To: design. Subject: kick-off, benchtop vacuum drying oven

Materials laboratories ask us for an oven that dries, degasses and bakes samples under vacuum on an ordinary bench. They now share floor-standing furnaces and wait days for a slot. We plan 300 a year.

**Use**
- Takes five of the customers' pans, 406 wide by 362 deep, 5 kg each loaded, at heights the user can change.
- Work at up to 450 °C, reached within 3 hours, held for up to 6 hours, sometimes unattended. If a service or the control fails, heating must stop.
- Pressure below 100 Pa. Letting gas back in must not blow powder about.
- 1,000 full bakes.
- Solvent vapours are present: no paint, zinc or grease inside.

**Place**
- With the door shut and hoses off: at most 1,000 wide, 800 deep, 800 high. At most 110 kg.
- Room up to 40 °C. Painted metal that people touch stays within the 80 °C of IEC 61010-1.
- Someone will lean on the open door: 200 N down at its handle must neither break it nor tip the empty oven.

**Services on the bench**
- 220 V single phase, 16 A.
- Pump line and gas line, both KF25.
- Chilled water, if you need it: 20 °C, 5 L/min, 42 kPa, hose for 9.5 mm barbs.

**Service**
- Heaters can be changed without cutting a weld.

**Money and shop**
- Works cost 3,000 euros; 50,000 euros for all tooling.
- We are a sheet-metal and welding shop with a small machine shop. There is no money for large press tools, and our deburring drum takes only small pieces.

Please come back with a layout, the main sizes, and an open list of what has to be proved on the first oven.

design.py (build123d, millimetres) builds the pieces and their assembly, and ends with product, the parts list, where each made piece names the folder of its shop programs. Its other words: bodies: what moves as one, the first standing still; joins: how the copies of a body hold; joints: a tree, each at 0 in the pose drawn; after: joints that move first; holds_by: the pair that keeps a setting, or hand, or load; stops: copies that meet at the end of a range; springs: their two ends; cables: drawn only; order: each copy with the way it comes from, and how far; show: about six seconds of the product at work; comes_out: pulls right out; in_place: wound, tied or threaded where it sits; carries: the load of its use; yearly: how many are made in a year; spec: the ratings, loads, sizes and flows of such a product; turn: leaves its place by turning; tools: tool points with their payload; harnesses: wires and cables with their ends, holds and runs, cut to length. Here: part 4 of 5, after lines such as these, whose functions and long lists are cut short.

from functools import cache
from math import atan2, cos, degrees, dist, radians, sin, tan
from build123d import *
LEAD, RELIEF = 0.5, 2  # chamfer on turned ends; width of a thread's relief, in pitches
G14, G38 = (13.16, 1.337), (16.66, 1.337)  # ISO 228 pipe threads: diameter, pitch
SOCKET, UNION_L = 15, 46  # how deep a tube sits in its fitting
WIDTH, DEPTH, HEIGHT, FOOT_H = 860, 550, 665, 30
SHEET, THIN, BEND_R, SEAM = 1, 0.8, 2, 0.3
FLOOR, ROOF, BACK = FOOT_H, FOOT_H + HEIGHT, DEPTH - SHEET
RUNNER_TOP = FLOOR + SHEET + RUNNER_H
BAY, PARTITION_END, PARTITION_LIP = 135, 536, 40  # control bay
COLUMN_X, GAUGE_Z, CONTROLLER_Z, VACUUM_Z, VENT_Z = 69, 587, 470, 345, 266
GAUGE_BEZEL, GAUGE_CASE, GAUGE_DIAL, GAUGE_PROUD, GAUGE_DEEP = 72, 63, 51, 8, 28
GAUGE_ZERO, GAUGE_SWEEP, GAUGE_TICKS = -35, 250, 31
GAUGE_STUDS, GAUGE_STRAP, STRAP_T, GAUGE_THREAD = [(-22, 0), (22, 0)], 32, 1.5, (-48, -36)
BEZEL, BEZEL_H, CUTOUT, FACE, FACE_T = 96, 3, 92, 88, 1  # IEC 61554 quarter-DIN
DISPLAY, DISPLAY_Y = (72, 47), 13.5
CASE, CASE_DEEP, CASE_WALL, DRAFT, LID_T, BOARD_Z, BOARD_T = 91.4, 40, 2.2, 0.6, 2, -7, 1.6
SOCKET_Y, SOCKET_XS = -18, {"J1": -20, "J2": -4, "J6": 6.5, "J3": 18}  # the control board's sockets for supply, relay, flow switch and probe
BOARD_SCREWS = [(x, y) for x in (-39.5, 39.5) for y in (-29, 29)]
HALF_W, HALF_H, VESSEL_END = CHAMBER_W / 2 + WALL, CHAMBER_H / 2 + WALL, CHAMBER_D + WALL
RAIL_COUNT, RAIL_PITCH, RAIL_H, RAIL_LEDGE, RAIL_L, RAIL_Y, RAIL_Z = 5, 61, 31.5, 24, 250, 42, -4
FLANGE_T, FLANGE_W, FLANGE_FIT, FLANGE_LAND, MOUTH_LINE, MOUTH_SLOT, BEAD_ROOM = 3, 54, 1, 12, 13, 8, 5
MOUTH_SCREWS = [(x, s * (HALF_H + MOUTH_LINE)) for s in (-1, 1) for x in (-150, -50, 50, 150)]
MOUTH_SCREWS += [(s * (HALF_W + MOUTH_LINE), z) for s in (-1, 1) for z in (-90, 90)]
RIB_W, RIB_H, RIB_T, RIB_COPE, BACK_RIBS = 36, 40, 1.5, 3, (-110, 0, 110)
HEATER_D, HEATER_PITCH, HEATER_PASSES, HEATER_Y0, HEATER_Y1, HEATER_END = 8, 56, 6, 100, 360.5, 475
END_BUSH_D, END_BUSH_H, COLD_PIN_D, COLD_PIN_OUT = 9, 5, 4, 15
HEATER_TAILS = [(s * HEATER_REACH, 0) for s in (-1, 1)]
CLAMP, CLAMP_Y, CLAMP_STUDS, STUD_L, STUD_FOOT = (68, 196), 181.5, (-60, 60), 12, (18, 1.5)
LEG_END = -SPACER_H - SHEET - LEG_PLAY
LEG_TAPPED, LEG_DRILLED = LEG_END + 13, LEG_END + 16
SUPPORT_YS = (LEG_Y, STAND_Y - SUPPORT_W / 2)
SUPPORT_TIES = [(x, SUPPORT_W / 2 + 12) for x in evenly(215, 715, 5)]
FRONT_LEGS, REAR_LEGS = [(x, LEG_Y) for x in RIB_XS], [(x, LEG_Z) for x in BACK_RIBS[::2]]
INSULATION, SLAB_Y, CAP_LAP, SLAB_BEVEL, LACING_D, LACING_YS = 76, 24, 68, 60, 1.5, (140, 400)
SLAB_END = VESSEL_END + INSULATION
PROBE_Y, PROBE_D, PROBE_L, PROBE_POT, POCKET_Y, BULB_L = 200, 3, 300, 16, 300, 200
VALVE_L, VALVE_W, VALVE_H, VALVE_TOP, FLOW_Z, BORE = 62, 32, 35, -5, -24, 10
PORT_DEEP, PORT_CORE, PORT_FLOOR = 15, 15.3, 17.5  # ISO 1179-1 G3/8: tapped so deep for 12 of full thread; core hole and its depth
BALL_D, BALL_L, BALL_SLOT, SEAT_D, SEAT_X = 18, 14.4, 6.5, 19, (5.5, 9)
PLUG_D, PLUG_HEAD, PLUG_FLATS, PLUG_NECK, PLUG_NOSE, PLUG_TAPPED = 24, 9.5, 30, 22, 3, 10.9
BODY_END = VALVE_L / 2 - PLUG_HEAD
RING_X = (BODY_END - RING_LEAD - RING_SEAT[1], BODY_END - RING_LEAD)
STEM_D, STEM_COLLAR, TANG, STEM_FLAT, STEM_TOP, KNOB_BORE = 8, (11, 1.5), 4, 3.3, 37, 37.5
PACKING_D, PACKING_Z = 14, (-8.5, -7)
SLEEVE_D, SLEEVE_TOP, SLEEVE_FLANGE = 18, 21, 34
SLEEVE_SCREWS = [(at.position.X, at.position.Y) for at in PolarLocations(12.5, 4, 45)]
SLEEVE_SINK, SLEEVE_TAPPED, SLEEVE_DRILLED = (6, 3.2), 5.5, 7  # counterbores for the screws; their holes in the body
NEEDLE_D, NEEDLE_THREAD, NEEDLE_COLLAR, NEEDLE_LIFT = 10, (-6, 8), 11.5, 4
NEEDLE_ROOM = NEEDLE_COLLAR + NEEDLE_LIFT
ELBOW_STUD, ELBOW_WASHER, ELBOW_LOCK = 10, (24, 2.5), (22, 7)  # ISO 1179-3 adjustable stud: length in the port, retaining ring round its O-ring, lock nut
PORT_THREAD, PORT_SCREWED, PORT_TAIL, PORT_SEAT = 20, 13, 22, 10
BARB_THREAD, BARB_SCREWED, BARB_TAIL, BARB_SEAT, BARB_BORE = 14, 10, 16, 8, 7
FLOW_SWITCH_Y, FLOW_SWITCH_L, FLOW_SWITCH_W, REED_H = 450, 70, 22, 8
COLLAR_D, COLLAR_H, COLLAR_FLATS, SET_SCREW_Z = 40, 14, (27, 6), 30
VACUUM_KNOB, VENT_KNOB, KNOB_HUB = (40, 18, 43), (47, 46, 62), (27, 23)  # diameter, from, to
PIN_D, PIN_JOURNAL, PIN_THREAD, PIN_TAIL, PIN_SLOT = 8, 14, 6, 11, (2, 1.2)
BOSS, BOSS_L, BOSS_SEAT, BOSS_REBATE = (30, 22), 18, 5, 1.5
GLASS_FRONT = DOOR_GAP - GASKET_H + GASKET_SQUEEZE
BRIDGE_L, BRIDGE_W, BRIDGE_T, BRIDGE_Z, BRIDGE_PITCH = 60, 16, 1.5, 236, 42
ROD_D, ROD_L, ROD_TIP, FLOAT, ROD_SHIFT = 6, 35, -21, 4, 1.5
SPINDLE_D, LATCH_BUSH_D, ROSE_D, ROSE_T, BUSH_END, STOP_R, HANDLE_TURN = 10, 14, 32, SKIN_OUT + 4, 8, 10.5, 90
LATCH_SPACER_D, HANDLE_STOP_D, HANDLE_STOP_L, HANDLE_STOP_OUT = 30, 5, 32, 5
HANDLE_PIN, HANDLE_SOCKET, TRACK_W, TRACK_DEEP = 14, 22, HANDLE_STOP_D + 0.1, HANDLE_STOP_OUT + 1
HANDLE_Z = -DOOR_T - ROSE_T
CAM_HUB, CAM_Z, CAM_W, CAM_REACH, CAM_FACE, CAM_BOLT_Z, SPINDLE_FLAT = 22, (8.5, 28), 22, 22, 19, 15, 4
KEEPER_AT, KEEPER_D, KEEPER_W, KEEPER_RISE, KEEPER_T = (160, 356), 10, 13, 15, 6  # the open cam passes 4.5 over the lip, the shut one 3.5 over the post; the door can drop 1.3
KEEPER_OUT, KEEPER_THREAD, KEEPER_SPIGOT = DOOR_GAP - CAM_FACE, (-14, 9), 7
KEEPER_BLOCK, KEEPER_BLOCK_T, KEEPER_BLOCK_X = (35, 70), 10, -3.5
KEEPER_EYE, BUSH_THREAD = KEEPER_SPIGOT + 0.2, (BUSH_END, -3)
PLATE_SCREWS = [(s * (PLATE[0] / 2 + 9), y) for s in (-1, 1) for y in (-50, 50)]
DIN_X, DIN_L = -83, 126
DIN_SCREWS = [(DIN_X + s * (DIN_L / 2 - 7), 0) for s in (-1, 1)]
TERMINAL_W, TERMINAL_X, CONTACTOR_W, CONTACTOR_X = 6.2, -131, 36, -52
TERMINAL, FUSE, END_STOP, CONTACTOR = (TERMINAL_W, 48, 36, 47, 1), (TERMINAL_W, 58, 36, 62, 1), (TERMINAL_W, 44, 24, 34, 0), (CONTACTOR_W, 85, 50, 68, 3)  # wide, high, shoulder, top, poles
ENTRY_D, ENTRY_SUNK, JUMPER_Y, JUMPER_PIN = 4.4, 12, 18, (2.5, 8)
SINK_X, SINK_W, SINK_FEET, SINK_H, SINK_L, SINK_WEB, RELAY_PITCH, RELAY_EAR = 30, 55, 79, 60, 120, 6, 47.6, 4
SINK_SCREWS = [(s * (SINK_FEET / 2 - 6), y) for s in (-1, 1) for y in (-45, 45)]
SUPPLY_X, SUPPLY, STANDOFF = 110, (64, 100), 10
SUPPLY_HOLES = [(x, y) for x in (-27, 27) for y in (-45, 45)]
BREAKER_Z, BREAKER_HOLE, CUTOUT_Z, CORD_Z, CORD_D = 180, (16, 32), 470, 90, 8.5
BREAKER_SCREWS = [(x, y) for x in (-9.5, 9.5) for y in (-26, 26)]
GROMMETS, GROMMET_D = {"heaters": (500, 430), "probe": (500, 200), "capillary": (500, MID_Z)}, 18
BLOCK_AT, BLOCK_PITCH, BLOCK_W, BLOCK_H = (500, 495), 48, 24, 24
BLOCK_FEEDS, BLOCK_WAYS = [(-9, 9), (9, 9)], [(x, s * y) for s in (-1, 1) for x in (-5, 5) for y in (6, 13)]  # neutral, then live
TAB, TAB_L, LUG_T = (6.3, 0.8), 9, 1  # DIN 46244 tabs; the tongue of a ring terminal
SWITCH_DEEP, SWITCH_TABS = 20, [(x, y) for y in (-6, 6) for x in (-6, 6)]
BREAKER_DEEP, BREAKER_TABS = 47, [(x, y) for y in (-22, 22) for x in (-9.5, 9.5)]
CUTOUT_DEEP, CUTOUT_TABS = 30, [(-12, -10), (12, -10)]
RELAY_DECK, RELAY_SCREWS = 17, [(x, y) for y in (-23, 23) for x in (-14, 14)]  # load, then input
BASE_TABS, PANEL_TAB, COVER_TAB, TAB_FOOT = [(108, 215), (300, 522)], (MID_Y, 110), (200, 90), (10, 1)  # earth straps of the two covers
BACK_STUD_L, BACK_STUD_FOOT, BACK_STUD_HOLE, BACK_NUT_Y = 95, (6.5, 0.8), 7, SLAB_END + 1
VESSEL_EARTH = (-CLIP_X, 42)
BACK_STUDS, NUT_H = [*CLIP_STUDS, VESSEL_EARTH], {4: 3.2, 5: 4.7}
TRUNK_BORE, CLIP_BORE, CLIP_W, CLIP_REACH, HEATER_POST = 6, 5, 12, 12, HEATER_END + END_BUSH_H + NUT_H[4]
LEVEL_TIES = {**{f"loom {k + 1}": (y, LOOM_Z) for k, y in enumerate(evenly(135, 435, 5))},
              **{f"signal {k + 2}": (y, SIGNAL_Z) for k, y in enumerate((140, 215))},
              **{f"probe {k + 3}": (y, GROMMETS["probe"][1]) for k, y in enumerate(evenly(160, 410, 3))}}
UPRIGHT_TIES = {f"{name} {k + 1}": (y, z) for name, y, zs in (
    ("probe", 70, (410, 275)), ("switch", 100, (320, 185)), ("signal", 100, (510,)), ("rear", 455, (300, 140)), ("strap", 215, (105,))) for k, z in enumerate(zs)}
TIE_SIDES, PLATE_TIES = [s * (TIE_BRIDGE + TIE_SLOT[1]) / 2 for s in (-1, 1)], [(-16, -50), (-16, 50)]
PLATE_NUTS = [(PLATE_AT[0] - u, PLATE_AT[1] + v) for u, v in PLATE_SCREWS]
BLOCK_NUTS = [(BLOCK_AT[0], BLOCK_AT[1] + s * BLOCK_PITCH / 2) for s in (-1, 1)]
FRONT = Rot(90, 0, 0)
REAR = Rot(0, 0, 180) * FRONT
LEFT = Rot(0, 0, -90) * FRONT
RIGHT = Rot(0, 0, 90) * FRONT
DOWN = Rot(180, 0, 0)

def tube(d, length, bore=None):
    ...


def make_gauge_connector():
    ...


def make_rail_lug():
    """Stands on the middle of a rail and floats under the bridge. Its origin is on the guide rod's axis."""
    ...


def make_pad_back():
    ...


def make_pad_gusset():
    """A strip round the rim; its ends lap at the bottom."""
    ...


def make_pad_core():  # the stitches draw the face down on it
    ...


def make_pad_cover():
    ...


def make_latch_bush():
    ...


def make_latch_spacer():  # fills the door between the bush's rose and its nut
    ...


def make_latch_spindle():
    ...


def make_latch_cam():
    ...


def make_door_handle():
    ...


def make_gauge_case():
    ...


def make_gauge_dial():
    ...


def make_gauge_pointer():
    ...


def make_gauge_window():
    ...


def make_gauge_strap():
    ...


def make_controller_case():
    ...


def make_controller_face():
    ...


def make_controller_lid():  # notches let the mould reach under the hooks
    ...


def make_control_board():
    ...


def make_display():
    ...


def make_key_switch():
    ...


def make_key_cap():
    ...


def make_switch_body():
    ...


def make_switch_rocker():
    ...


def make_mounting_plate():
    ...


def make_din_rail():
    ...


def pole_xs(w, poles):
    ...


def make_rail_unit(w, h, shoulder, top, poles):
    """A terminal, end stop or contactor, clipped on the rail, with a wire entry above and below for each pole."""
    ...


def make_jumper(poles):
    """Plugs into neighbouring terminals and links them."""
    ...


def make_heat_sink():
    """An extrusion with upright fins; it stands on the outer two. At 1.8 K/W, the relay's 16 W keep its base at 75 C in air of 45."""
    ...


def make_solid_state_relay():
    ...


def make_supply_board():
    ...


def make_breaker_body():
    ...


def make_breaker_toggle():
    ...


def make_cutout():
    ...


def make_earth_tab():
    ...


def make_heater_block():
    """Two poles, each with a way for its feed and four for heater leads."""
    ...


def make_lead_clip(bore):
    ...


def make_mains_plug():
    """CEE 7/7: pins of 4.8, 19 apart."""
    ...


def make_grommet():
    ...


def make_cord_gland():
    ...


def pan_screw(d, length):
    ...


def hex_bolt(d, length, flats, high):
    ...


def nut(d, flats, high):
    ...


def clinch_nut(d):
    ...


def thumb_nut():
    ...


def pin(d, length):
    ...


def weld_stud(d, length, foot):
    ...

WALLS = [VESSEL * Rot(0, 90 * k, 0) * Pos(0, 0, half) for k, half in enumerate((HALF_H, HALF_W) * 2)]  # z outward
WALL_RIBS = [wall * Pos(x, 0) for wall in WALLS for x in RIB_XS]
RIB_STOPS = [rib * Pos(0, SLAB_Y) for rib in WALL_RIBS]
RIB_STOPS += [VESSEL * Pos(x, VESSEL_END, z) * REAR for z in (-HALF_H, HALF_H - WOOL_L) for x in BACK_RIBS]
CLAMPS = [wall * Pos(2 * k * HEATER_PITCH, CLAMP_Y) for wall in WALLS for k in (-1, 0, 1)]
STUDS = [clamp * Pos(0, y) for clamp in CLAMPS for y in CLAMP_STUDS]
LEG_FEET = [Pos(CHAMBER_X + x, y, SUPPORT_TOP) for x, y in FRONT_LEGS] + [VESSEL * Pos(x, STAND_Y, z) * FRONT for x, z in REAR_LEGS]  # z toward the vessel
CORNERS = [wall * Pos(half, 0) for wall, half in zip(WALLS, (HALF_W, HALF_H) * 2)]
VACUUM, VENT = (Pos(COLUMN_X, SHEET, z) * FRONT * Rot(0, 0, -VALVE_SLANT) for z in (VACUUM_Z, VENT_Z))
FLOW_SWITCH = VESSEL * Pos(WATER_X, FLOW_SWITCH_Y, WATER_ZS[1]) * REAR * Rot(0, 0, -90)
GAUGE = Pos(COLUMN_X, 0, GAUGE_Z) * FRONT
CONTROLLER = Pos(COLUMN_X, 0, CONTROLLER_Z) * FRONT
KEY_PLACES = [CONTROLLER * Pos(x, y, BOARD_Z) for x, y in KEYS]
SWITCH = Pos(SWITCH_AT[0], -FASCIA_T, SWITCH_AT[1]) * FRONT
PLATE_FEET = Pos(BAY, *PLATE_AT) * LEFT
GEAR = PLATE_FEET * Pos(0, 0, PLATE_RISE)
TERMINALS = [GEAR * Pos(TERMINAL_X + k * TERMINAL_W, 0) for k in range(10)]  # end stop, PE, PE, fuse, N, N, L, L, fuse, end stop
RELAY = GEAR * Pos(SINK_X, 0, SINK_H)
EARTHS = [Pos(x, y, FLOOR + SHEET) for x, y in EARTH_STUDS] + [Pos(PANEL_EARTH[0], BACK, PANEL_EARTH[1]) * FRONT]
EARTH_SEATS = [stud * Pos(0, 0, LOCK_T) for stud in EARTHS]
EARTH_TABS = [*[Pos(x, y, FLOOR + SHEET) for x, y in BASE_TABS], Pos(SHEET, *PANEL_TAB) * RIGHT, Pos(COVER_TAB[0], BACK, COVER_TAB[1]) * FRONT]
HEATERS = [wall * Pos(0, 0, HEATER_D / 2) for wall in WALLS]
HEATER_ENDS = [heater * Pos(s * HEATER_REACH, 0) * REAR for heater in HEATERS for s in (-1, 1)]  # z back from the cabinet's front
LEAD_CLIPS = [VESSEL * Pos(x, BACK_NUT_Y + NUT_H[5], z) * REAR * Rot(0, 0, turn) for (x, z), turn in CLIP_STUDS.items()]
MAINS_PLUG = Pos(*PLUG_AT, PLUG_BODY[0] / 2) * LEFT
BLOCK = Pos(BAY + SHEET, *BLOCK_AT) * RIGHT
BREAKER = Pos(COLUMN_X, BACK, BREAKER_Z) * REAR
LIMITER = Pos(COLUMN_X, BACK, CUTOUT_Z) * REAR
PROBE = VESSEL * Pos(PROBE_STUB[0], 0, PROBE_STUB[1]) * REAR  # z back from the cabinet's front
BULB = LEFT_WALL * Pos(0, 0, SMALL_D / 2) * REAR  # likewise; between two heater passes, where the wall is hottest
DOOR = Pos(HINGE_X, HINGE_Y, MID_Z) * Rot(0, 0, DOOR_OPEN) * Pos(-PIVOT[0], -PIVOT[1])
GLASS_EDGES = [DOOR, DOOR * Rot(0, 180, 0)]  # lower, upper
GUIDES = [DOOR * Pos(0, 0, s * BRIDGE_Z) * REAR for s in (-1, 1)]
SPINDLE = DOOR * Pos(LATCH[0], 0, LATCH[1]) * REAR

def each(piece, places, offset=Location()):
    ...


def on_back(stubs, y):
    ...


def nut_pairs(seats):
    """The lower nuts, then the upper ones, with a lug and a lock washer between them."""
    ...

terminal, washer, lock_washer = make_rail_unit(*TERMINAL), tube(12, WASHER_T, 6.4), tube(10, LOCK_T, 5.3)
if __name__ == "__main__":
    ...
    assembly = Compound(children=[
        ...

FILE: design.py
        *each(make_rail_lug(), GLASS_EDGES, Pos(0, 0, -BRIDGE_Z)),  # Rail lug
        *each(pin(ROD_D, ROD_L), GUIDES, Pos(0, 0, ROD_TIP)),  # Guide rod
        DOOR * Pos(0, GLASS_FRONT) * REAR * make_pad_back(),  # Pad back-1
        DOOR * Pos(0, GLASS_FRONT) * REAR * make_pad_core(),  # Pad core-1
        DOOR * Pos(0, GLASS_FRONT) * REAR * make_pad_cover(),  # Pad cover-1
        DOOR * Pos(0, GLASS_FRONT) * REAR * make_pad_gusset(),  # Pad gusset-1
        SPINDLE * make_latch_spacer(),  # Latch spacer-1
        SPINDLE * make_latch_bush(),  # Latch bush-1
        SPINDLE * nut(LATCH_BUSH_D, 21, 7),  # Latch nut-1
        SPINDLE * Pos(0, STOP_R, HANDLE_Z - HANDLE_STOP_OUT) * pin(HANDLE_STOP_D, HANDLE_STOP_L),  # Handle stop-1
        SPINDLE * make_latch_spindle(),  # Latch spindle-1
        SPINDLE * Pos(0, 0, HANDLE_Z) * make_door_handle(),  # Door handle-1
        SPINDLE * Pos(-14, 0, HANDLE_Z - HANDLE_PIN) * Rot(0, 90, 0) * pin(4, 28),  # Handle pin-1
        SPINDLE * Pos(0, 0, BUSH_END) * tube(20, 0.5, 10.5),  # Wave washer-1
        SPINDLE * make_latch_cam(),  # Latch cam-1
        SPINDLE * Pos(0, SPINDLE_FLAT + 12, CAM_BOLT_Z) * REAR * hex_bolt(6, 12, 10, 4),  # Cam bolt-1

        GAUGE * make_gauge_case(),  # Gauge case-1
        GAUGE * make_gauge_dial(),  # Gauge dial-1
        GAUGE * Rot(0, 0, GAUGE_ZERO) * make_gauge_pointer(),  # Gauge pointer-1
        GAUGE * make_gauge_window(),  # Gauge window-1
        GAUGE * Pos(0, 0, -GAUGE_STRAP) * make_gauge_strap(),  # Gauge strap-1
        *each(thumb_nut(), [GAUGE * Pos(x, y, -GAUGE_STRAP) * DOWN for x, y in GAUGE_STUDS]),  # Gauge nut
        GAUGE * Pos(0, 0, GAUGE_THREAD[1]) * make_gauge_connector(),  # Gauge connector-1
        CONTROLLER * make_controller_case(),  # Controller case-1
        CONTROLLER * Pos(0, 0, BEZEL_H - FACE_T) * make_controller_face(),  # Controller face-1
        CONTROLLER * Pos(0, 0, BOARD_Z) * Rot(0, 180, 0) * make_control_board(),  # Control board-1
        CONTROLLER * Pos(0, DISPLAY_Y, BOARD_Z) * make_display(),  # Display-1
        *each(make_key_switch(), KEY_PLACES),  # Key switch
        *each(make_key_cap(), KEY_PLACES[::4]),  # Red key
        *each(make_key_cap(), KEY_PLACES[1:4]),  # Grey key
        *each(pan_screw(2.2, 6.5), [CONTROLLER * Pos(x, y, BOARD_Z - BOARD_T) * DOWN for x, y in BOARD_SCREWS]),  # Board screw
        CONTROLLER * Pos(0, 0, -CASE_DEEP) * make_controller_lid(),  # Controller lid-1
        SWITCH * make_switch_body(),  # Switch body-1
        SWITCH * make_switch_rocker(),  # Switch rocker-1

        PLATE_FEET * make_mounting_plate(),  # Mounting plate-1
        *each(clinch_nut(4), [Pos(BAY + SHEET, y, z) * RIGHT for y, z in PLATE_NUTS]),  # Plate nut
        *each(pan_screw(4, 8), [PLATE_FEET * Pos(x, y, SHEET) for x, y in PLATE_SCREWS]),  # Plate screw
        GEAR * Pos(DIN_X, 0) * make_din_rail(),  # DIN rail-1
        *each(pan_screw(4.2, 9.5), [GEAR * Pos(x, y, 1) for x, y in DIN_SCREWS]),  # Rail screw
        *each(terminal, TERMINALS[1:3]),  # Earth terminal
        *each(terminal, TERMINALS[4:6]),  # Neutral terminal
        *each(terminal, TERMINALS[6:8]),  # Live terminal
        *each(make_rail_unit(*FUSE), [TERMINALS[8], TERMINALS[3]]),  # Fuse terminal
        *each(make_rail_unit(*END_STOP), TERMINALS[::9]),  # End stop
        TERMINALS[4] * Pos(0, JUMPER_Y, TERMINAL[2]) * make_jumper(3),  # Neutral jumper-1
        TERMINALS[7] * Pos(0, JUMPER_Y, TERMINAL[2]) * make_jumper(3),  # Live jumper-1
        GEAR * Pos(CONTACTOR_X, 0) * make_rail_unit(*CONTACTOR),  # Contactor-1
        GEAR * Pos(SINK_X, 0) * make_heat_sink(),  # Heat sink-1
        *each(pan_screw(4.2, 9.5), [GEAR * Pos(SINK_X + x, y, 3) for x, y in SINK_SCREWS]),  # Sink screw
        RELAY * make_solid_state_relay(),  # Solid state relay-1
        *each(pan_screw(4, 10), [GEAR * Pos(SINK_X, s * RELAY_PITCH / 2, SINK_H + RELAY_EAR) for s in (-1, 1)]),  # Relay screw
        *each(tube(4.2, STANDOFF, 3), [GEAR * Pos(SUPPLY_X + x, y, -SHEET) for x, y in SUPPLY_HOLES]),  # Standoff
        GEAR * Pos(SUPPLY_X, 0, STANDOFF - SHEET) * make_supply_board(),  # Supply board-1
        *each(pan_screw(3, 6), [GEAR * Pos(SUPPLY_X + x, y, STANDOFF - SHEET + BOARD_T) for x, y in SUPPLY_HOLES]),  # Supply screw
        BLOCK * make_heater_block(),  # Heater block-1
        *each(clinch_nut(4), [Pos(BAY, y, z) * LEFT for y, z in BLOCK_NUTS]),  # Block nut
        *each(pan_screw(4, 10), [BLOCK * Pos(0, s * BLOCK_PITCH / 2, 4) for s in (-1, 1)]),  # Block screw
        *each(make_grommet(), [Pos(BAY, y, z) * RIGHT for y, z in GROMMETS.values()]),  # Grommet
        *each(make_earth_tab(), EARTH_TABS),  # Earth tab
        *each(pin(5, 20), EARTHS, Pos(0, 0, -SHEET)),  # Earth stud
        *each(lock_washer, EARTHS),  # Earth washer
        *each(lock_washer, EARTH_SEATS, Pos(0, 0, NUT_H[5] + LUG_T)),  # Earth washer
        *each(nut(5, 8, NUT_H[5]), nut_pairs(EARTH_SEATS)),  # Earth nut
        *each(weld_stud(5, BACK_STUD_L, BACK_STUD_FOOT), on_back(BACK_STUDS, VESSEL_END)),  # Back stud
        *each(tube(10, BACK_NUT_Y - SLAB_END, 5.3), on_back(BACK_STUDS, SLAB_END)),  # Back washer
        *each(nut(5, 8, NUT_H[5]), nut_pairs(on_back(BACK_STUDS, BACK_NUT_Y))),  # Back nut
        LEAD_CLIPS[0] * make_lead_clip(TRUNK_BORE),  # Trunk clip-1
        *each(make_lead_clip(CLIP_BORE), LEAD_CLIPS[1:]),  # Lead clip
        *each(lock_washer, on_back(BACK_STUDS, BACK_NUT_Y + NUT_H[5] + LUG_T)),  # Lock washer
        BREAKER * make_breaker_body(),  # Breaker body-1
        BREAKER * Pos(0, 0, -2) * Rot(20, 0, 0) * make_breaker_toggle(),  # Breaker toggle-1
        *each(pan_screw(3, 6), [BREAKER * Pos(x, y, SHEET) for x, y in BREAKER_SCREWS]),  # Breaker screw
        LIMITER * make_cutout(),  # Cutout-1
        LIMITER * Pos(0, 0, SHEET) * nut(10, 16, 5),  # Cutout nut-1
        BULB * Pos(0, 0, POCKET_Y) * pin(PROBE_D, BULB_L),  # Cutout bulb-1
        Pos(COLUMN_X, DEPTH, CORD_Z) * REAR * make_cord_gland(),  # Cord gland-1
        Pos(COLUMN_X, BACK, CORD_Z) * FRONT * nut(PORT_THREAD, 30, 10),  # Gland nut-1

        MAINS_PLUG * make_mains_plug(),  # Mains plug-1
    ])


# ================================================================ product
WHITE, STEEL, BRIGHT, BLACK = "#f2f2f0 paint", "stainless steel", "chrome", "black plastic"
S235, DC01, DX51, S304, S316 = "mild steel S235", "steel DC01", "galvanised steel DX51D", "stainless steel 304", "stainless steel 316L"
BRASS, ACETAL, A356, AL6063 = "brass C360", "acetal (POM)", "aluminium A356", "aluminium 6063-T6"
FIBRE = "ceramic fibre board"
EAST, WEST, BEHIND, BEFORE, ABOVE, BELOW = [1, 0, 0], [-1, 0, 0], [0, 1, 0], [0, -1, 0], [0, 0, 1], [0, 0, -1]


def point(place, x=0, y=0, z=0):
    return list((place * Pos(x, y, z)).position)


def way(place, x=0, y=0, z=0):
    return list((place * Pos(x, y, z)).position - place.position)


def copies(name, count):
    return [f"{name}-{k + 1}" for k in range(count)]


def pairs(firsts, seconds, how):
    """Joins each of the firsts to its share of the seconds, in turn."""
    return [[first, seconds[k * len(seconds) // len(firsts)], how] for k, first in enumerate(firsts)]


def thread(male, d, pitch, start, end):
    start, end = ([0, 0, at] if isinstance(at, (int, float)) else list(at) for at in (start, end))
    return {"male": male, "d": d, "pitch": pitch, "from": start, "to": end}


def made(material, finish, *threads):
    return {"material": material, "finish": finish, **({"threads": list(threads)} if threads else {})}


def bought(name, material=None, finish=STEEL, grams=None, *threads):
    return {"bought": name, "finish": finish, **({"material": material, "grams": grams} if material else {}), **({"threads": list(threads)} if threads else {})}


def put(what, source=None, travel=30):
    return {"put": [what] if isinstance(what, str) else what, **({"from": source, "travel": travel} if source else {})}


def group(name, *steps):
    return {"group": name, "steps": list(steps)}


MALE, FEMALE = True, False
SLEEVE_TAPS = [thread(FEMALE, 3, 0.5, (x, y, VALVE_TOP), (x, y, VALVE_TOP - SLEEVE_TAPPED)) for x, y in SLEEVE_SCREWS]
SLEEVE_THREAD = thread(MALE, SLEEVE_D, 1, SHEET + RELIEF, SLEEVE_TOP)
VALVE_PORTS = [thread(FEMALE, *G38, (s * VALVE_L / 2, 0, FLOW_Z), (s * (VALVE_L / 2 - PORT_DEEP), 0, FLOW_Z)) for s in (-1, 1)]
KNOB_THREAD = thread(FEMALE, 4, 0.7, (0, KNOB_HUB[0] / 2, SET_SCREW_Z), (0, STEM_FLAT, SET_SCREW_Z))
GAUGE_UNIT = "vacuum gauge 63 mm, 0 to 30 inHg, oil-filled, G1/4 back"
LATCH_UNIT = "flush lever latch 30 x 85"
SWITCH_UNIT = "lit rocker switch, 2-pole, 250 V 16 A"
BREAKER_UNIT = "panel circuit breaker, 2-pole, 250 V 16 A"
KEY_UNIT = "tact switch 6 x 6 with cap, 12 V 50 mA"

PIECES = {
    "Shell": made(DC01, WHITE),
    "Base": made(DC01, WHITE),
    "Runner": made(DC01, WHITE),
    "Right side": made(DC01, WHITE),
    "Rear post": made(DC01, WHITE),
    "Partition": made(DC01, WHITE),
    "Panel catch": made(DC01, WHITE),
    "Hinge post": made(DC01, WHITE),
    "Side panel": made(DC01, WHITE),
    "Panel spacer": made(S235, WHITE),
    "Rear cover": made(DC01, WHITE),
    "Port panel": made(DC01, WHITE),
    "Support": made(DX51, "zinc steel"),
    "Rear stand": made(DX51, "zinc steel"),
    "Fascia": made("PC", BLACK),
    "Foot": bought("rubber foot 54 x 30 with steel washer", "rubber", "black rubber", 70),
    "Rear foot": bought("rubber machine foot 54 x 30 with steel washer, bonded to an oval steel sole, holes 100 apart", "rubber", "black rubber", 170),
    "Latch housing": bought(LATCH_UNIT, "zinc", "#3a3a3e paint", 60),
    "Latch lever": bought(LATCH_UNIT, "zinc", "#26262a paint", 35),

    "Vessel wall": made(S316, BRIGHT),
    "Vessel back": made(S316, BRIGHT),
    "Mouth flange": made(S316, STEEL, *[thread(FEMALE, 4, 0.7, (x, 0, z), (x, FLANGE_T, z)) for x, z in MOUTH_SCREWS]),
    "Jacket tube": made(S316, STEEL),
    "Rib": made(S304, STEEL),
    "Back rib": made(S304, STEEL),
    "Shelf rail": made(S316, BRIGHT),
    "Line stub": made(S316, STEEL),
    "Small stub": made(S316, STEEL),
    "Bulb pocket": made(S316, STEEL),
    "Leg": made(S304, STEEL, thread(FEMALE, 6, 1, LEG_END, LEG_TAPPED)),
    "Leg pad": made(S304, STEEL),
    "Heater clamp": made(S304, STEEL),
    "Top slab": made(FIBRE, "#eeeae0 foam"),
    "Bottom slab": made(FIBRE, "#eeeae0 foam"),
    "Side slab": made(FIBRE, "#eeeae0 foam"),
    "Right slab": made(FIBRE, "#eeeae0 foam"),
    "Rear slab": made(FIBRE, "#eeeae0 foam"),
    "Gasket": made("silicone", "#1e1e24 rubber"),
    **{name: bought("ceramic fibre wool, stuffed to 128 kg/m3", FIBRE, "#eeeae0 foam", grams)
       for name, grams in {"Corner wool": 16, "Rib wool": 3, "Groove wool": 0.8, "Tail wool": 0.15, "Leg wool": 0.7}.items()},
    "Heater": bought("tubular heating element 220 V 750 W, coil in compacted magnesia, sheath 8, bent to order, M4 ends", S304, STEEL, 480,
                     *[thread(MALE, COLD_PIN_D, 0.7, (x, HEATER_END + END_BUSH_H, z), (x, HEATER_END + COLD_PIN_OUT, z)) for x, z in HEATER_TAILS]),
    "Heater stud": bought("weld stud M5x12 with a foot of 18, stainless", S304, STEEL, 5, thread(MALE, 5, 0.8, STUD_FOOT[1], STUD_L)),
    "Back stud": bought("weld stud M5x95, stainless", S304, STEEL, 14, thread(MALE, 5, 0.8, INSULATION - 6, BACK_STUD_L)),
    "Lacing wire": bought("stainless lacing wire 1.5", S304, STEEL, 30),
    "Leg spacer": bought("steatite spacer 28 x 10.5 x 10", "ceramic steatite", "#e8e0cc plastic", 14),
    "Leg washer": bought("large washer ISO 7093, 6.4 x 18 x 1.6, stainless", S304, STEEL, 2.8),

    "Ball body": made(S316, STEEL, *SLEEVE_TAPS, VALVE_PORTS[0], thread(FEMALE, PLUG_D, 1, (RING_X[0], 0, FLOW_Z), (BODY_END - PLUG_TAPPED, 0, FLOW_Z))),
    "Ball seat": made("PTFE", "white plastic"),
    "Ball": made(S316, BRIGHT),
    "Ball plug": made(S316, STEEL, thread(MALE, PLUG_D, 1, RING_X[0], SEAT_X[1] + PLUG_NOSE), thread(FEMALE, *G38, VALVE_L / 2, VALVE_L / 2 - PORT_DEEP)),
    "Plug ring": bought("ORING 22x1.5", "rubber FKM", "black rubber", 0.25),
    "Seat ring": bought("ORING 14x2", "rubber FKM", "black rubber", 0.3),
    "Stem ring": bought("ORING 8x2.5", "rubber FKM", "black rubber", 0.3),
    "Ball stem": made(S316, STEEL),
    "Stem pin": bought("hardened dowel pin ISO 8734, 3 x 10", "bearing steel 100Cr6", STEEL, 0.55),
    "Ball sleeve": made(BRASS, "nickel", SLEEVE_THREAD),
    "Needle body": made(S316, STEEL, *SLEEVE_TAPS, *VALVE_PORTS),
    "Needle": made(S316, STEEL, thread(MALE, NEEDLE_D, 1, *NEEDLE_THREAD)),
    "Needle sleeve": made(BRASS, "nickel", SLEEVE_THREAD, thread(FEMALE, NEEDLE_D, 1, PACKING_Z[1], NEEDLE_ROOM - RELIEF)),
    "Packing": made("PTFE", "white plastic"),
    "Valve collar": made(S304, STEEL, thread(FEMALE, SLEEVE_D, 1, 0, COLLAR_H)),
    "Vacuum knob": made(ACETAL, BLACK, KNOB_THREAD),
    "Vent knob": made(ACETAL, "#c81e32 plastic", KNOB_THREAD),
    "Pump loop": made(S316, STEEL),
    "Vent loop": made(S316, STEEL),
    "Gauge loop": made(S316, STEEL),
    "Port tube": made(S316, STEEL),
    "Outlet nipple": made(S316, STEEL),
    "KF port": made(S316, STEEL, thread(MALE, PORT_THREAD, 1.5, -1.5 * RELIEF, -PORT_SCREWED)),
    "Water barb": made(S316, STEEL, thread(MALE, BARB_THREAD, 1, RELIEF, BARB_SCREWED)),
    "Valve elbow": bought("positionable compression elbow, tube 12 x G3/8 male, ISO 1179-3 stud with lock nut, washer and FKM seal", S316, STEEL, 125, thread(MALE, *G38, (0, 0, 0), (-ELBOW_STUD, 0, 0))),
    "Line union": bought("compression union, tube 12", S316, STEEL, 85),
    "Gauge union": bought("compression union, tube 6", S316, STEEL, 38),
    "Probe gland": bought("compression union, tube 6 to 3, bored through", S316, STEEL, 34),
    "Gauge connector": bought("compression connector, tube 6 x G1/4 female, with its copper sealing disc", S316, STEEL, 48, thread(FEMALE, *G14, 0, -13)),

    "Lower hinge": made(S304, BRIGHT),
    "Upper hinge": made(S304, BRIGHT),
    "Hinge pin": made(S304, STEEL, thread(MALE, PIN_THREAD, 1, RELIEF, PIN_TAIL)),
    "Hinge boss": made(S235, WHITE, thread(FEMALE, PIN_THREAD, 1, BOSS_SEAT, BOSS_L)),
    "Hinge bush": bought("flanged bush DIN 1850 V 8 x 12 x 6", "sintered bronze", "bronze", 4),
    "Keeper post": made(S304, STEEL, thread(MALE, KEEPER_D, 1, *KEEPER_THREAD)),
    "Keeper block": made(S235, WHITE, thread(FEMALE, KEEPER_D, 1, 0, -KEEPER_BLOCK_T)),
    "Keeper lip": made(S304, STEEL),
    "Door pan": made(DC01, WHITE),
    "Door skin": made(DC01, WHITE),
    "Skin spacer": made(S235, WHITE),
    "Hot mark": bought("self-adhesive label 50 x 50, hot surface", "PC", "#f0c020 plastic", 1),
    "Door lip": made(DC01, WHITE),
    "Door liner": made(DC01, WHITE),
    "Glass plate": bought("toughened glass plate 480 x 440 x 12.7", "glass", "#b4d2c4 clear", 6700),
    "Glass rail": made(S304, STEEL),
    "Rail lining": made("silicone", "grey rubber"),
    "Rail lug": made(S304, STEEL),
    "Glass bridge": made(S304, STEEL),
    "Spring cup": made(S235, WHITE),
    "Slotted cup": made(S235, WHITE),
    "Glass spring": made(S304, STEEL),
    "Pad core": made("felt", "#eeeae0 foam"),  # needled silica felt, which has no binder
    **{name: made("fabric", "#f6f5fa fabric") for name in ("Pad back", "Pad cover", "Pad gusset")},  # heat-cleaned silica cloth
    "Latch bush": made(BRASS, BRIGHT, thread(MALE, LATCH_BUSH_D, 1, *BUSH_THREAD)),
    "Latch spacer": made(S235, WHITE),
    "Handle stop": bought("hardened dowel pin ISO 8734, 5 x 32", "bearing steel 100Cr6", STEEL, 4.9),
    "Latch spindle": made(S304, STEEL),
    "Latch cam": made(S304, STEEL, thread(FEMALE, 6, 1, (0, CAM_HUB / 2, CAM_BOLT_Z), (0, SPINDLE_FLAT, CAM_BOLT_Z))),
    "Door handle": made(A356, "black paint"),

    "Gauge case": bought(GAUGE_UNIT, S304, STEEL, 180, thread(MALE, *G14, *GAUGE_THREAD[::-1]), *[thread(MALE, 4, 0.7, (x, y, -GAUGE_DEEP), (x, y, -GAUGE_DEEP - 16)) for x, y in GAUGE_STUDS]),
    "Gauge dial": bought(GAUGE_UNIT, "aluminium 5052-H32", "#d8dce6 paint", 5),
    "Gauge pointer": bought(GAUGE_UNIT, "aluminium 5052-H32", "black paint", 0.3),
    "Gauge window": bought(GAUGE_UNIT, "PC", "clear", 5),
    "Gauge strap": made(DX51, "zinc steel"),
    "Controller case": made("PC-ABS V0", "#b4b4b4 plastic"),
    "Controller face": made("acrylic", BLACK),
    "Controller lid": made("PC-ABS V0", "#b4b4b4 plastic"),
    "Control board": made("FR4", "green plastic"),
    "Supply board": made("FR4", "green plastic"),
    "Mounting plate": made(DX51, "zinc steel"),
    "Heat sink": made(AL6063, "aluminium", *[thread(FEMALE, 4, 0.7, (0, s * RELAY_PITCH / 2, SINK_H), (0, s * RELAY_PITCH / 2, SINK_H - SINK_WEB)) for s in (-1, 1)]),
    "Display": bought("LCD module 72 x 47, serial, 3.3 V, with backlight 12 V 0.3 W", "PC", "#101878 plastic", 35),
    "Key switch": bought(KEY_UNIT, "PA6", BLACK, 0.3),
    "Red key": bought(KEY_UNIT, "ABS", "#d8606c plastic", 0.4),
    "Grey key": bought(KEY_UNIT, "ABS", "#90909c plastic", 0.4),
    "Switch body": bought(SWITCH_UNIT, "PA6 V0", BLACK, 14),
    "Switch rocker": bought(SWITCH_UNIT, "PC V0", "#30c0a0 plastic", 2),
    "Breaker body": bought(BREAKER_UNIT, "bakelite", BLACK, 135, *[thread(FEMALE, 3, 0.5, (x, y, 0), (x, y, -7)) for x, y in BREAKER_SCREWS]),
    "Breaker toggle": bought(BREAKER_UNIT, "PA6 V0", "white plastic", 3),
    "Cutout": bought("capillary thermal cut-out 620 C, gas-filled, capillary 1000 long, manual reset, 250 V 16 A", "ceramic steatite", "grey plastic", 80, thread(MALE, 10, 1, 0, 9)),
    "Cutout bulb": bought("sensing phial of the capillary cut-out, 70 long on a stem 3 x 200", S304, STEEL, 9),
    "Flow switch": bought("water flow switch with reed contact and lead, closes at 1 l/min, 24 V 0.5 A, compression ends for tube 10", S316, STEEL, 170),
    "Earth tab": bought("earth tab 6.3 x 0.8 for stud welding, stainless", S304, STEEL, 1),
    "Thermocouple": bought("thermocouple probe type K, mineral-insulated, sheath 3 x 300", S316, STEEL, 18),
    "DIN rail": bought("top-hat rail EN 60715 35 x 7.5, 126 long", DX51, "zinc steel", 44),
    "Live terminal": bought("rail terminal 4 mm2, 800 V 32 A, grey", "PA6 V0", "grey plastic", 9),
    "Neutral terminal": bought("rail terminal 4 mm2, 800 V 32 A, blue", "PA6 V0", "blue plastic", 9),
    "Earth terminal": bought("rail earth terminal 4 mm2", "PA6 V0", "#9cb82c plastic", 12),
    "Fuse terminal": bought("rail terminal with fuse 5 x 20, 250 V 2 A", "PA6 V0", BLACK, 16),
    "Live jumper": bought("plug-in jumper for rail terminals, 3-pole, 32 A", "PA6 V0", "red plastic", 3),
    "Neutral jumper": bought("plug-in jumper for rail terminals, 3-pole, 32 A, blue", "PA6 V0", "blue plastic", 3),
    "End stop": bought("rail end stop", "PA6 V0", "dark grey plastic", 5),
    "Contactor": bought("modular contactor, 2-pole 25 A, coil 220 V 2 W", "PA6 V0", "light grey plastic", 200),
    "Solid state relay": bought("solid state relay 240 V 25 A, input 3 to 32 V", "PBT-GF30 V0", BLACK, 100),
    "Heater block": bought("ceramic terminal block, 2-pole, 400 V 32 A", "ceramic steatite", "#e8e0cc plastic", 60),
    "Trunk clip": bought("P-clip 6 x 12, stainless with a glass-silicone liner", S304, STEEL, 4),
    "Lead clip": bought("P-clip 5 x 12, stainless with a glass-silicone liner", S304, STEEL, 4),
    "Mains plug": bought("moulded mains plug CEE 7/7, 250 V 16 A", "PVC", BLACK, 45),
    **{name: bought("serrated lock washer DIN 6798 A 5.3, stainless", S304, STEEL, 0.3) for name in ("Earth washer", "Lock washer")},
    "Grommet": bought("grommet 14 for a hole of 18", "silicone", "black rubber", 1),
    "Cord gland": bought("cable gland M20 for cord of 7 to 12", "PA6", BLACK, 12, thread(MALE, PORT_THREAD, 1.5, 0, -12)),

    **{name: bought(standard) for standard, names in {
        "CLINCH M4": ["Catch nut", "Bridge nut", "Plate nut", "Block nut", "Skin nut"],
        "CLINCH M6": ["Hinge nut", "Foot nut", "Support nut", "Stand nut"],
        "STUD M4x8": ["Panel peg"],
        "STUD M5x20": ["Earth stud"],
        "STANDOFF M3x10": ["Standoff"],
        "ISO7045 M3x6": ["Supply screw", "Breaker screw"],
        "ISO7045 M4x8": ["Bridge screw", "Plate screw"],
        "ISO7045 M4x10": ["Relay screw", "Block screw"],
        "ISO7045 M4x20": ["Panel screw", "Skin screw"],
        "ISO7045 M6x16": ["Foot screw"],
        "ISO7380 M4x6": ["Mouth screw"],
        "ISO7380 M6x10": ["Support screw"],
        "ISO7380 M6x16": ["Hinge screw"],
        "ISO4017 M6x12": ["Cam bolt", "Leg bolt", "Stand bolt"],
        "ISO4762 M3x6": ["Sleeve screw"],
        "ISO4026 M4x10": ["Knob screw"],
        "TAPPING 2.2x6.5": ["Board screw"],
        "TAPPING 3.5x6.5": ["Liner screw"],
        "TAPPING 4.2x9.5": ["Cover screw", "Port panel screw", "Rail screw", "Sink screw"],
        "ISO4032 M4": ["Terminal nut"],
        "ISO4032 M5": ["Heater nut", "Earth nut", "Back nut"],
        "ISO4035 M10x1": ["Keeper nut", "Cutout nut"],
        "ISO4035 M14x1": ["Barb nut", "Latch nut"],
        "ISO4035 M20x1.5": ["Port nut", "Gland nut"],
        "DIN466 M4": ["Gauge nut"],
        "ISO7089 M5": ["Back washer"],
        "ISO7089 M6": ["Support washer", "Stand washer"],
        "ISO7089 M8": ["Thrust washer"],
        "DIN137 M10": ["Wave washer"],
        "ISO2338 3x12": ["Valve dowel"],
        "ISO2338 4x28": ["Handle pin"],
        "ISO2338 6x35": ["Guide rod"],
    }.items() for name in names},
}

INSIDE, OUTSIDE, FREE_EDGE = way(DOOR, y=1), way(DOOR, y=-1), way(DOOR, x=-1)
PORT_SIDE, LOOP_SIDE, FLAT_SIDE = way(VACUUM, x=-1), way(VACUUM, x=1), way(VACUUM, y=1)
OUTWARD = [ABOVE, EAST, BELOW, WEST]
ENDS = ((1, BELOW), (2, ABOVE))
RIBS, REAR_RIBS, RAILS = copies("Rib", len(WALL_RIBS)), copies("Back rib", len(BACK_RIBS)), copies("Shelf rail", 2 * RAIL_COUNT)
HEATER_STUDS, HEATER_NUTS, HEATER_CLAMPS = copies("Heater stud", len(STUDS)), copies("Heater nut", len(STUDS)), copies("Heater clamp", len(CLAMPS))
ELEMENTS, TERMINAL_NUTS, SLEEVE_BOLTS = copies("Heater", len(HEATERS)), copies("Terminal nut", 2 * len(HEATER_ENDS)), copies("Sleeve screw", 2 * len(SLEEVE_SCREWS))
SLABS = ["Top slab-1", "Right slab-1", "Bottom slab-1", "Side slab-1"]
RIB_WOOL, GROOVE_WOOL = copies("Rib wool", len(RIB_STOPS)), copies("Groove wool", len(RIB_STOPS))
CORNER_WOOL, TAIL_WOOL, PACKED_RIBS = copies("Corner wool", len(CORNERS)), copies("Tail wool", len(HEATER_ENDS)), RIBS + 2 * REAR_RIBS
KEY_CAPS = ["Red key-1", *copies("Grey key", 3), "Red key-2"]
ON_RAIL = ["End stop-1", *copies("Earth terminal", 2), "Fuse terminal-2", *copies("Neutral terminal", 2), *copies("Live terminal", 2), "Fuse terminal-1", "End stop-2", "Contactor-1"]
CLIPS = {"Trunk clip-1": TRUNK_BORE, **dict.fromkeys(copies("Lead clip", len(LEAD_CLIPS) - 1), CLIP_BORE)}
BACK_NUTS = copies("Back nut", 2 * len(BACK_STUDS))
GAUGE_PARTS = ["Gauge case-1", "Gauge dial-1", "Gauge pointer-1", "Gauge window-1"]
CUPS = ["Spring cup-1", "Slotted cup-1"]


def wall_by_wall(names, travel=30):
    share = len(names) // len(WALLS)
    return [put(names[k * share:(k + 1) * share], out, travel) for k, out in enumerate(OUTWARD)]


def leg_by_leg(name, travel=30):
    names = copies(name, len(LEG_FEET))
    return [put(names[:len(FRONT_LEGS)], BELOW, travel), put(names[len(FRONT_LEGS):], BEHIND, travel)]


# ---------------------------------------------------------------- wiring
LOAD_AMPS, HEATER_AMPS, CONTROL_AMPS = 13.7, 3.4, 0.1
BROWN, BLUE, GREEN = "2.5 mm2 brown", "2.5 mm2 blue", "2.5 mm2 green-yellow"


def wire_end(on, by, out, row=None, **pins):
    """Where wires end on a unit, each at its own place."""
    middle = [sum(values) / len(pins) for values in zip(*pins.values())]
    return {"on": on, "by": by, "at": middle, "out": out, "pins": pins, **({"row": row} if row else {})}


def tabs(on, place, deep, spots, names):
    return wire_end(on, "spade 6.3", way(place, z=-1), EAST, **{name: point(place, x, y, -deep - TAB_L) for name, (x, y) in zip(names, spots)})


def entry(on, place, unit, out, pole=0):
    w, h, shoulder, _, poles = unit
    return wire_end(on, "ferrule", out, way=point(place, pole_xs(w, poles)[pole], out[2] * h / 2, shoulder - ENTRY_SUNK))


def rail_entry(name, out):
    return entry(name, TERMINALS[ON_RAIL.index(name)], FUSE if name.startswith("Fuse") else TERMINAL, out)


def contactor_entry(pole, out):
    return entry("Contactor-1", GEAR * Pos(CONTACTOR_X, 0), CONTACTOR, out, ("L", "N", "coil").index(pole))


def relay_forks(out, spots, names):
    return wire_end("Solid state relay-1", "fork M4", out, WEST, **{name: point(RELAY, x, y, RELAY_DECK) for name, (x, y) in zip(names, spots)})


def ring(on, d, seat, out):
    return wire_end(on, f"ring M{d}", out, way(seat, z=1), way=point(seat))


def earth_ring(number, out):
    return ring(f"Earth stud-{number}", 5, EARTH_SEATS[number - 1] * Pos(0, 0, NUT_H[5]), out)


def ties(bundle, *names):
    """Ties round the partition's bridges, for a bundle so far across."""
    return {name: {"tie": "Partition-1", "at": [BAY - bundle / 2, *{**LEVEL_TIES, **UPRIGHT_TIES}[name]], "along": BEHIND if name in LEVEL_TIES else ABOVE} for name in names}


def clip_holds():
    return {f"clip {k + 1}": {"by": name, "at": point(clip, 0, CLIP_REACH, CLIPS[name] / 2 + LUG_T), "along": way(clip, x=1)} for k, (name, clip) in enumerate(zip(CLIPS, LEAD_CLIPS))}


def harness(name, ends, holds, runs, wires=(), cables=(), after="Mains plug-1"):
    return {"name": name, "after": after, "ends": ends, "holds": holds, "runs": runs, "wires": list(wires), "cables": list(cables)}


def dressed(*via):
    return {"via": list(via), "dressed": True}


def sleeved(*via):
    """In a sleeve of braided glass."""
    return {"via": list(via), "cover": "white sleeve"}


def contactor_link(terminal, pole, colour, length, crown):
    ends = {"rail": rail_entry(terminal, ABOVE), "contactor": contactor_entry(pole, ABOVE)}
    corners = [[*end["at"][:2], crown] for end in ends.values()]
    return harness(f"Contactor link {pole}", ends, {}, [dressed("rail", length, *corners, "contactor")], [[pole, "rail.way", "contactor.way", colour, LOAD_AMPS]], after="Plate screw-1")


def earth_strap(name, base, cover, holds, *via):
    """Long enough to be plugged on before its cover goes in."""
    ends = {end: wire_end(f"Earth tab-{k}", "spade 6.3", way(EARTH_TABS[k - 1], z=1), way(EARTH_TABS[k - 1], x=1), way=point(EARTH_TABS[k - 1], z=TAB_FOOT[1] + TAB_L))
            for end, k in (("base", base), ("cover", cover))}
    return harness(name, ends, holds, [["base", *via, "cover"]], [["PE", "base.way", "cover.way", f"{GREEN} silicone"]])


HARNESSES = [
    harness(
        "Mains cord",
        {"plug": {"on": "Mains plug-1", "by": "mould", "at": point(MAINS_PLUG), "out": EAST},
         "strip": {"by": "strip", "at": [COLUMN_X, DEPTH - 30, CORD_Z], "along": BEFORE},
         "breaker": tabs("Breaker body-1", BREAKER, BREAKER_DEEP, BREAKER_TABS[:2], "LN"),
         "earth": earth_ring(1, BEFORE)},
        {"gland": {"by": "Cord gland-1", "at": [COLUMN_X, DEPTH + 17, CORD_Z], "along": BEFORE}},
        [["plug", 1420, [400, 750, 5], [740, 755, 5], [790, 710, 5], [740, 665, 5], [200, 670, 5], [90, 650, 45], "gland", 47, "strip"],
         sleeved("strip", 125, [COLUMN_X, 462, 120], "breaker"), ["strip", 148, [62, 440, 70], "earth"]],
        [["L_IN", "strip.L", "breaker.L", BROWN, LOAD_AMPS], ["N_IN", "strip.N", "breaker.N", BLUE, LOAD_AMPS], ["PE", "strip.PE", "earth.way", GREEN]],
        [{"kind": "3x2.5 mains cable", "d": CORD_D, "from": "plug", "to": "strip",
          "cores": [["L_IN", "L", "L", "brown", LOAD_AMPS], ["N_IN", "N", "N", "blue", LOAD_AMPS], ["PE", "PE", "PE", "green-yellow", 0]]}]),
    harness("Panel earth", {"panel": earth_ring(4, BELOW), "base": earth_ring(3, BEHIND)}, {}, [["panel", 125, "base"]], [["PE", "panel.way", "base.way", GREEN]]),
    earth_strap("Side earth", 1, 3, ties(5, "strap 1"), 60, "strap 1", 210, [115, 220, 170], [75, 265, 160]),
    earth_strap("Cover earth", 2, 4, {}, 185, [295, 515, 100], [225, 490, 105]),
    contactor_link("Live terminal-2", "L", BROWN, 72, 540),
    contactor_link("Neutral terminal-2", "N", BLUE, 119, 552),
    harness(
        "Bay loom",
        {"switch": tabs("Switch body-1", SWITCH, SWITCH_DEEP, SWITCH_TABS, ("L", "N", "L_ON", "N_ON")),
         "supply": {"board": "Supply board-1", "ref": "J1"}, "alarm": {"board": "Supply board-1", "ref": "J2"},
         "relay": relay_forks(BELOW, RELAY_SCREWS[:2], ("line", "load")),
         "A1": contactor_entry("coil", BELOW), "A2": contactor_entry("coil", ABOVE), "L out": contactor_entry("L", BELOW), "N out": contactor_entry("N", BELOW),
         "breaker": tabs("Breaker body-1", BREAKER, BREAKER_DEEP, BREAKER_TABS[2:], "LN"),
         "L in": rail_entry("Live terminal-1", BELOW), "N in": rail_entry("Neutral terminal-1", BELOW),
         "fuse": rail_entry("Fuse terminal-1", BELOW), "neutral": rail_entry("Fuse terminal-2", BELOW),
         "PE in": rail_entry("Earth terminal-1", BELOW), "PE out": rail_entry("Earth terminal-2", BELOW),
         "block": wire_end("Heater block-1", "ferrule", BEHIND, **{pole: point(BLOCK, BLOCK_W / 2, *at) for pole, at in zip("NL", BLOCK_FEEDS)}),
         "vessel": ring(f"Back stud-{len(BACK_STUDS)}", 5, on_back([VESSEL_EARTH], BACK_NUT_Y + NUT_H[5])[0], WEST),
         "cutout": tabs("Cutout-1", LIMITER, CUTOUT_DEEP, CUTOUT_TABS, ("in", "back")),
         "earth": earth_ring(2, BEHIND)},
        {**ties(6, "switch 1", "switch 2", "loom 1", "loom 2", "rear 2"), **ties(8, "loom 3", "loom 4", "rear 1"), **ties(11, "loom 5"),
         **{f"plate {k + 1}": {"tie": "Mounting plate-1", "at": point(GEAR, x, y, 1.5), "along": ABOVE} for k, (x, y) in enumerate(PLATE_TIES)},
         "hot side": {"at": [BAY + 18, *GROMMETS["heaters"]], "along": EAST}, "feed": {"at": [BAY - 12, 455, 240], "along": BELOW}},
        [["switch", 90, "switch 2", 136, "switch 1", 80, "loom 1", 76, "loom 2", 76, "loom 3", 76, "loom 4", 76, "loom 5"],
         sleeved("loom 5", 92, "rear 1", 61, "feed"), ["feed", 102, "rear 2", 130, "earth"],
         ["loom 1", 75, "supply"], ["loom 2", 75, "alarm"], ["loom 3", 140, [85, 260, 385], "relay"],
         ["loom 3", 65, "plate 1", 101, "plate 2", 75, [105, 316, 548], "A2"], ["loom 3", 115, "L out"],
         ["loom 4", 90, "A1"], ["loom 4", 85, "N out"], ["loom 4", 85, "fuse"], ["loom 5", 95, "neutral"],
         ["loom 5", 105, "L in"], ["loom 5", 100, "N in"], ["loom 5", 95, "PE in"], ["loom 5", 95, "PE out"], ["loom 5", 135, [90, 470, 420], "cutout"],
         ["loom 5", 141, [100, 480, 415], [BAY, *GROMMETS["heaters"]], "hot side", 105, [160, 530, 460], "block"], ["hot side", 149, "vessel"],
         ["feed", 110, [121, 455, 205], [95, 455, 192], "breaker"]],
        [["L", "breaker.L", "L in.way", BROWN, LOAD_AMPS], ["N", "breaker.N", "N in.way", BLUE, LOAD_AMPS],
         ["L_HELD", "L out.way", "relay.line", BROWN, LOAD_AMPS],
         ["L_HEAT", "relay.load", "block.L", f"{BROWN} silicone", LOAD_AMPS], ["N_HEAT", "N out.way", "block.N", f"{BLUE} silicone", LOAD_AMPS],
         ["PE", "earth.way", "PE in.way", GREEN], ["PE", "PE out.way", "vessel.way", f"{GREEN} PTFE"],
         *[[net, start, end, f"0.75 mm2 {colour}", CONTROL_AMPS] for net, start, end, colour in (
             ("L_FUSED", "fuse.way", "switch.L", "red"), ("N_FUSED", "neutral.way", "switch.N", "blue"),
             ("L_ON", "switch.L_ON", "supply.2", "red"), ("N_ON", "switch.N_ON", "supply.1", "blue"),
             ("L_WELL", "alarm.1", "cutout.in", "red"), ("L_COIL", "cutout.back", "A1.way", "red"), ("N_ON", "alarm.2", "A2.way", "blue"))]]),
    harness(
        "Heater leads",
        {"block": wire_end("Heater block-1", "ferrule", EAST, **{f"way{k + 1}": point(BLOCK, x, y, BLOCK_H) for k, (x, y) in enumerate(BLOCK_WAYS)}),
         **{f"post {k + 1}": ring(ELEMENTS[k // 2], 4, HEATER_ENDS[k] * Pos(0, 0, HEATER_POST), out) for k, out in enumerate((WEST, BELOW, BELOW, ABOVE, ABOVE, WEST, ABOVE, WEST))}},
        {"upper": {"at": [215, 492, 497], "along": EAST}, "left": {"at": [314, SLAB_END + 11, 390], "along": BELOW}, "right": {"at": [640, SLAB_END + 11, 370], "along": EAST}, **clip_holds()},
        [["block", 53, "upper"], sleeved("upper", 130, "clip 1", 58, "left", 130, "clip 5", 121, "clip 6", 88, "right"),
         sleeved("left", 115, "clip 2"), sleeved("right", 95, "clip 3"), sleeved("right", 105, "clip 4"),
         sleeved("upper", 55, "post 8"), sleeved("upper", 145, "post 1"), sleeved("clip 2", 70, "post 7"), sleeved("clip 2", 130, [308, SLAB_END + 21, 200], "post 6"),
         sleeved("clip 3", 110, "post 2"), sleeved("clip 3", 70, "post 3"), sleeved("clip 4", 70, "post 4"), sleeved("clip 4", 110, "post 5")],
        [[net, f"block.way{first + k}", f"post {2 * k + post}.way", f"1.5 mm2 {colour} PTFE", HEATER_AMPS]
         for k in range(len(WALLS)) for net, first, post, colour in (("N_HEAT", 1, 1, "blue"), ("L_HEAT", 5, 2, "brown"))],
        after="Lead clip-1"),
    harness(
        "Signal loom",
        {"power": {"board": "Control board-1", "ref": "J1"}, "drive": {"board": "Control board-1", "ref": "J2"},
         "supply": {"board": "Supply board-1", "ref": "J3"}, "relay": relay_forks(ABOVE, RELAY_SCREWS[2:], ("minus", "plus"))},
        {"fork": {"at": [81, 62, CONTROLLER_Z + SOCKET_Y], "along": BEHIND}, **ties(5, "signal 1", "signal 2", "signal 3")},
        [["power", 46, "fork", 95, "signal 1", 72, "signal 2", 76, "signal 3", 135, "relay"], ["drive", 46, "fork"], ["signal 2", 100, [88, 175, 540], "supply"]],
        [*[[net, f"supply.{k + 1}", f"power.{k + 1}", f"AWG22 {colour}", 0.15] for k, (net, colour) in enumerate((("+12V", "red"), ("GND", "black"), ("WELL", "yellow")))],
         ["SSR+", "drive.1", "relay.plus", "AWG22 orange", 0.02], ["SSR-", "drive.2", "relay.minus", "AWG22 grey", 0.02]]),
    harness(
        "Sensor leads",
        {"probe": {"on": "Thermocouple-1", "by": "lead", "at": point(PROBE, z=PROBE_Y + PROBE_L + PROBE_POT), "out": BEHIND},
         "flow": {"on": "Flow switch-1", "by": "lead", "at": point(FLOW_SWITCH, FLOW_SWITCH_W / 2 + REED_H, 0, FLOW_SWITCH_L - SOCKET - REED_H), "out": BELOW},
         "controller": {"board": "Control board-1", "ref": "J3", "fitted_in_place": True}, "water": {"board": "Control board-1", "ref": "J6"}},
        {"split": {"at": [58, 68, CONTROLLER_Z + SOCKET_Y], "along": BEHIND}, **ties(6, *[f"probe {k + 1}" for k in range(5)]),
         **{f"support {k + 1}": {"tie": "Support-2", "at": [x, SUPPORT_YS[1] + y, RUNNER_TOP + SHEET + 3], "along": EAST} for k, (x, y) in enumerate(SUPPORT_TIES)}},
        [["controller", 44, "split", 100, "probe 1", 136, "probe 2", 145, [118, 82, 235], [118, 120, 208], "probe 3", 126, "probe 4", 126, "probe 5",
          295, [112, 470, 195], [BAY, *GROMMETS["probe"]], [172, 495, 130], "support 1", 126, "support 2"],
         dressed("support 2", 343, [380, 496, 58], [360, 544, 250], [348, 544, 310], [344, 536, 331], "probe"),
         ["water", 54, "split"], ["support 2", 126, "support 3", 126, "support 4", 126, "support 5", 140, "flow"]],
        cables=[{"kind": "2x0.22 screened type K thermocouple cable", "d": 3.2, "from": "probe", "to": "controller", "cores": [["TC+", "1", "1", "green", 0], ["TC-", "2", "2", "white", 0]]},
                {"kind": "2x0.14 cable", "d": 3, "from": "flow", "to": "water", "cores": [["REED", "1", "1", "brown", 0], ["GND", "2", "2", "white", 0]]}]),
]

product = {
    "name": "Benchtop vacuum drying oven, 54 L, 500 C",
    "yearly": 300,
    "pieces": {name: piece if "bought" in piece else {"folder": name.lower().replace(" ", "_"), **piece} for name, piece in PIECES.items()},
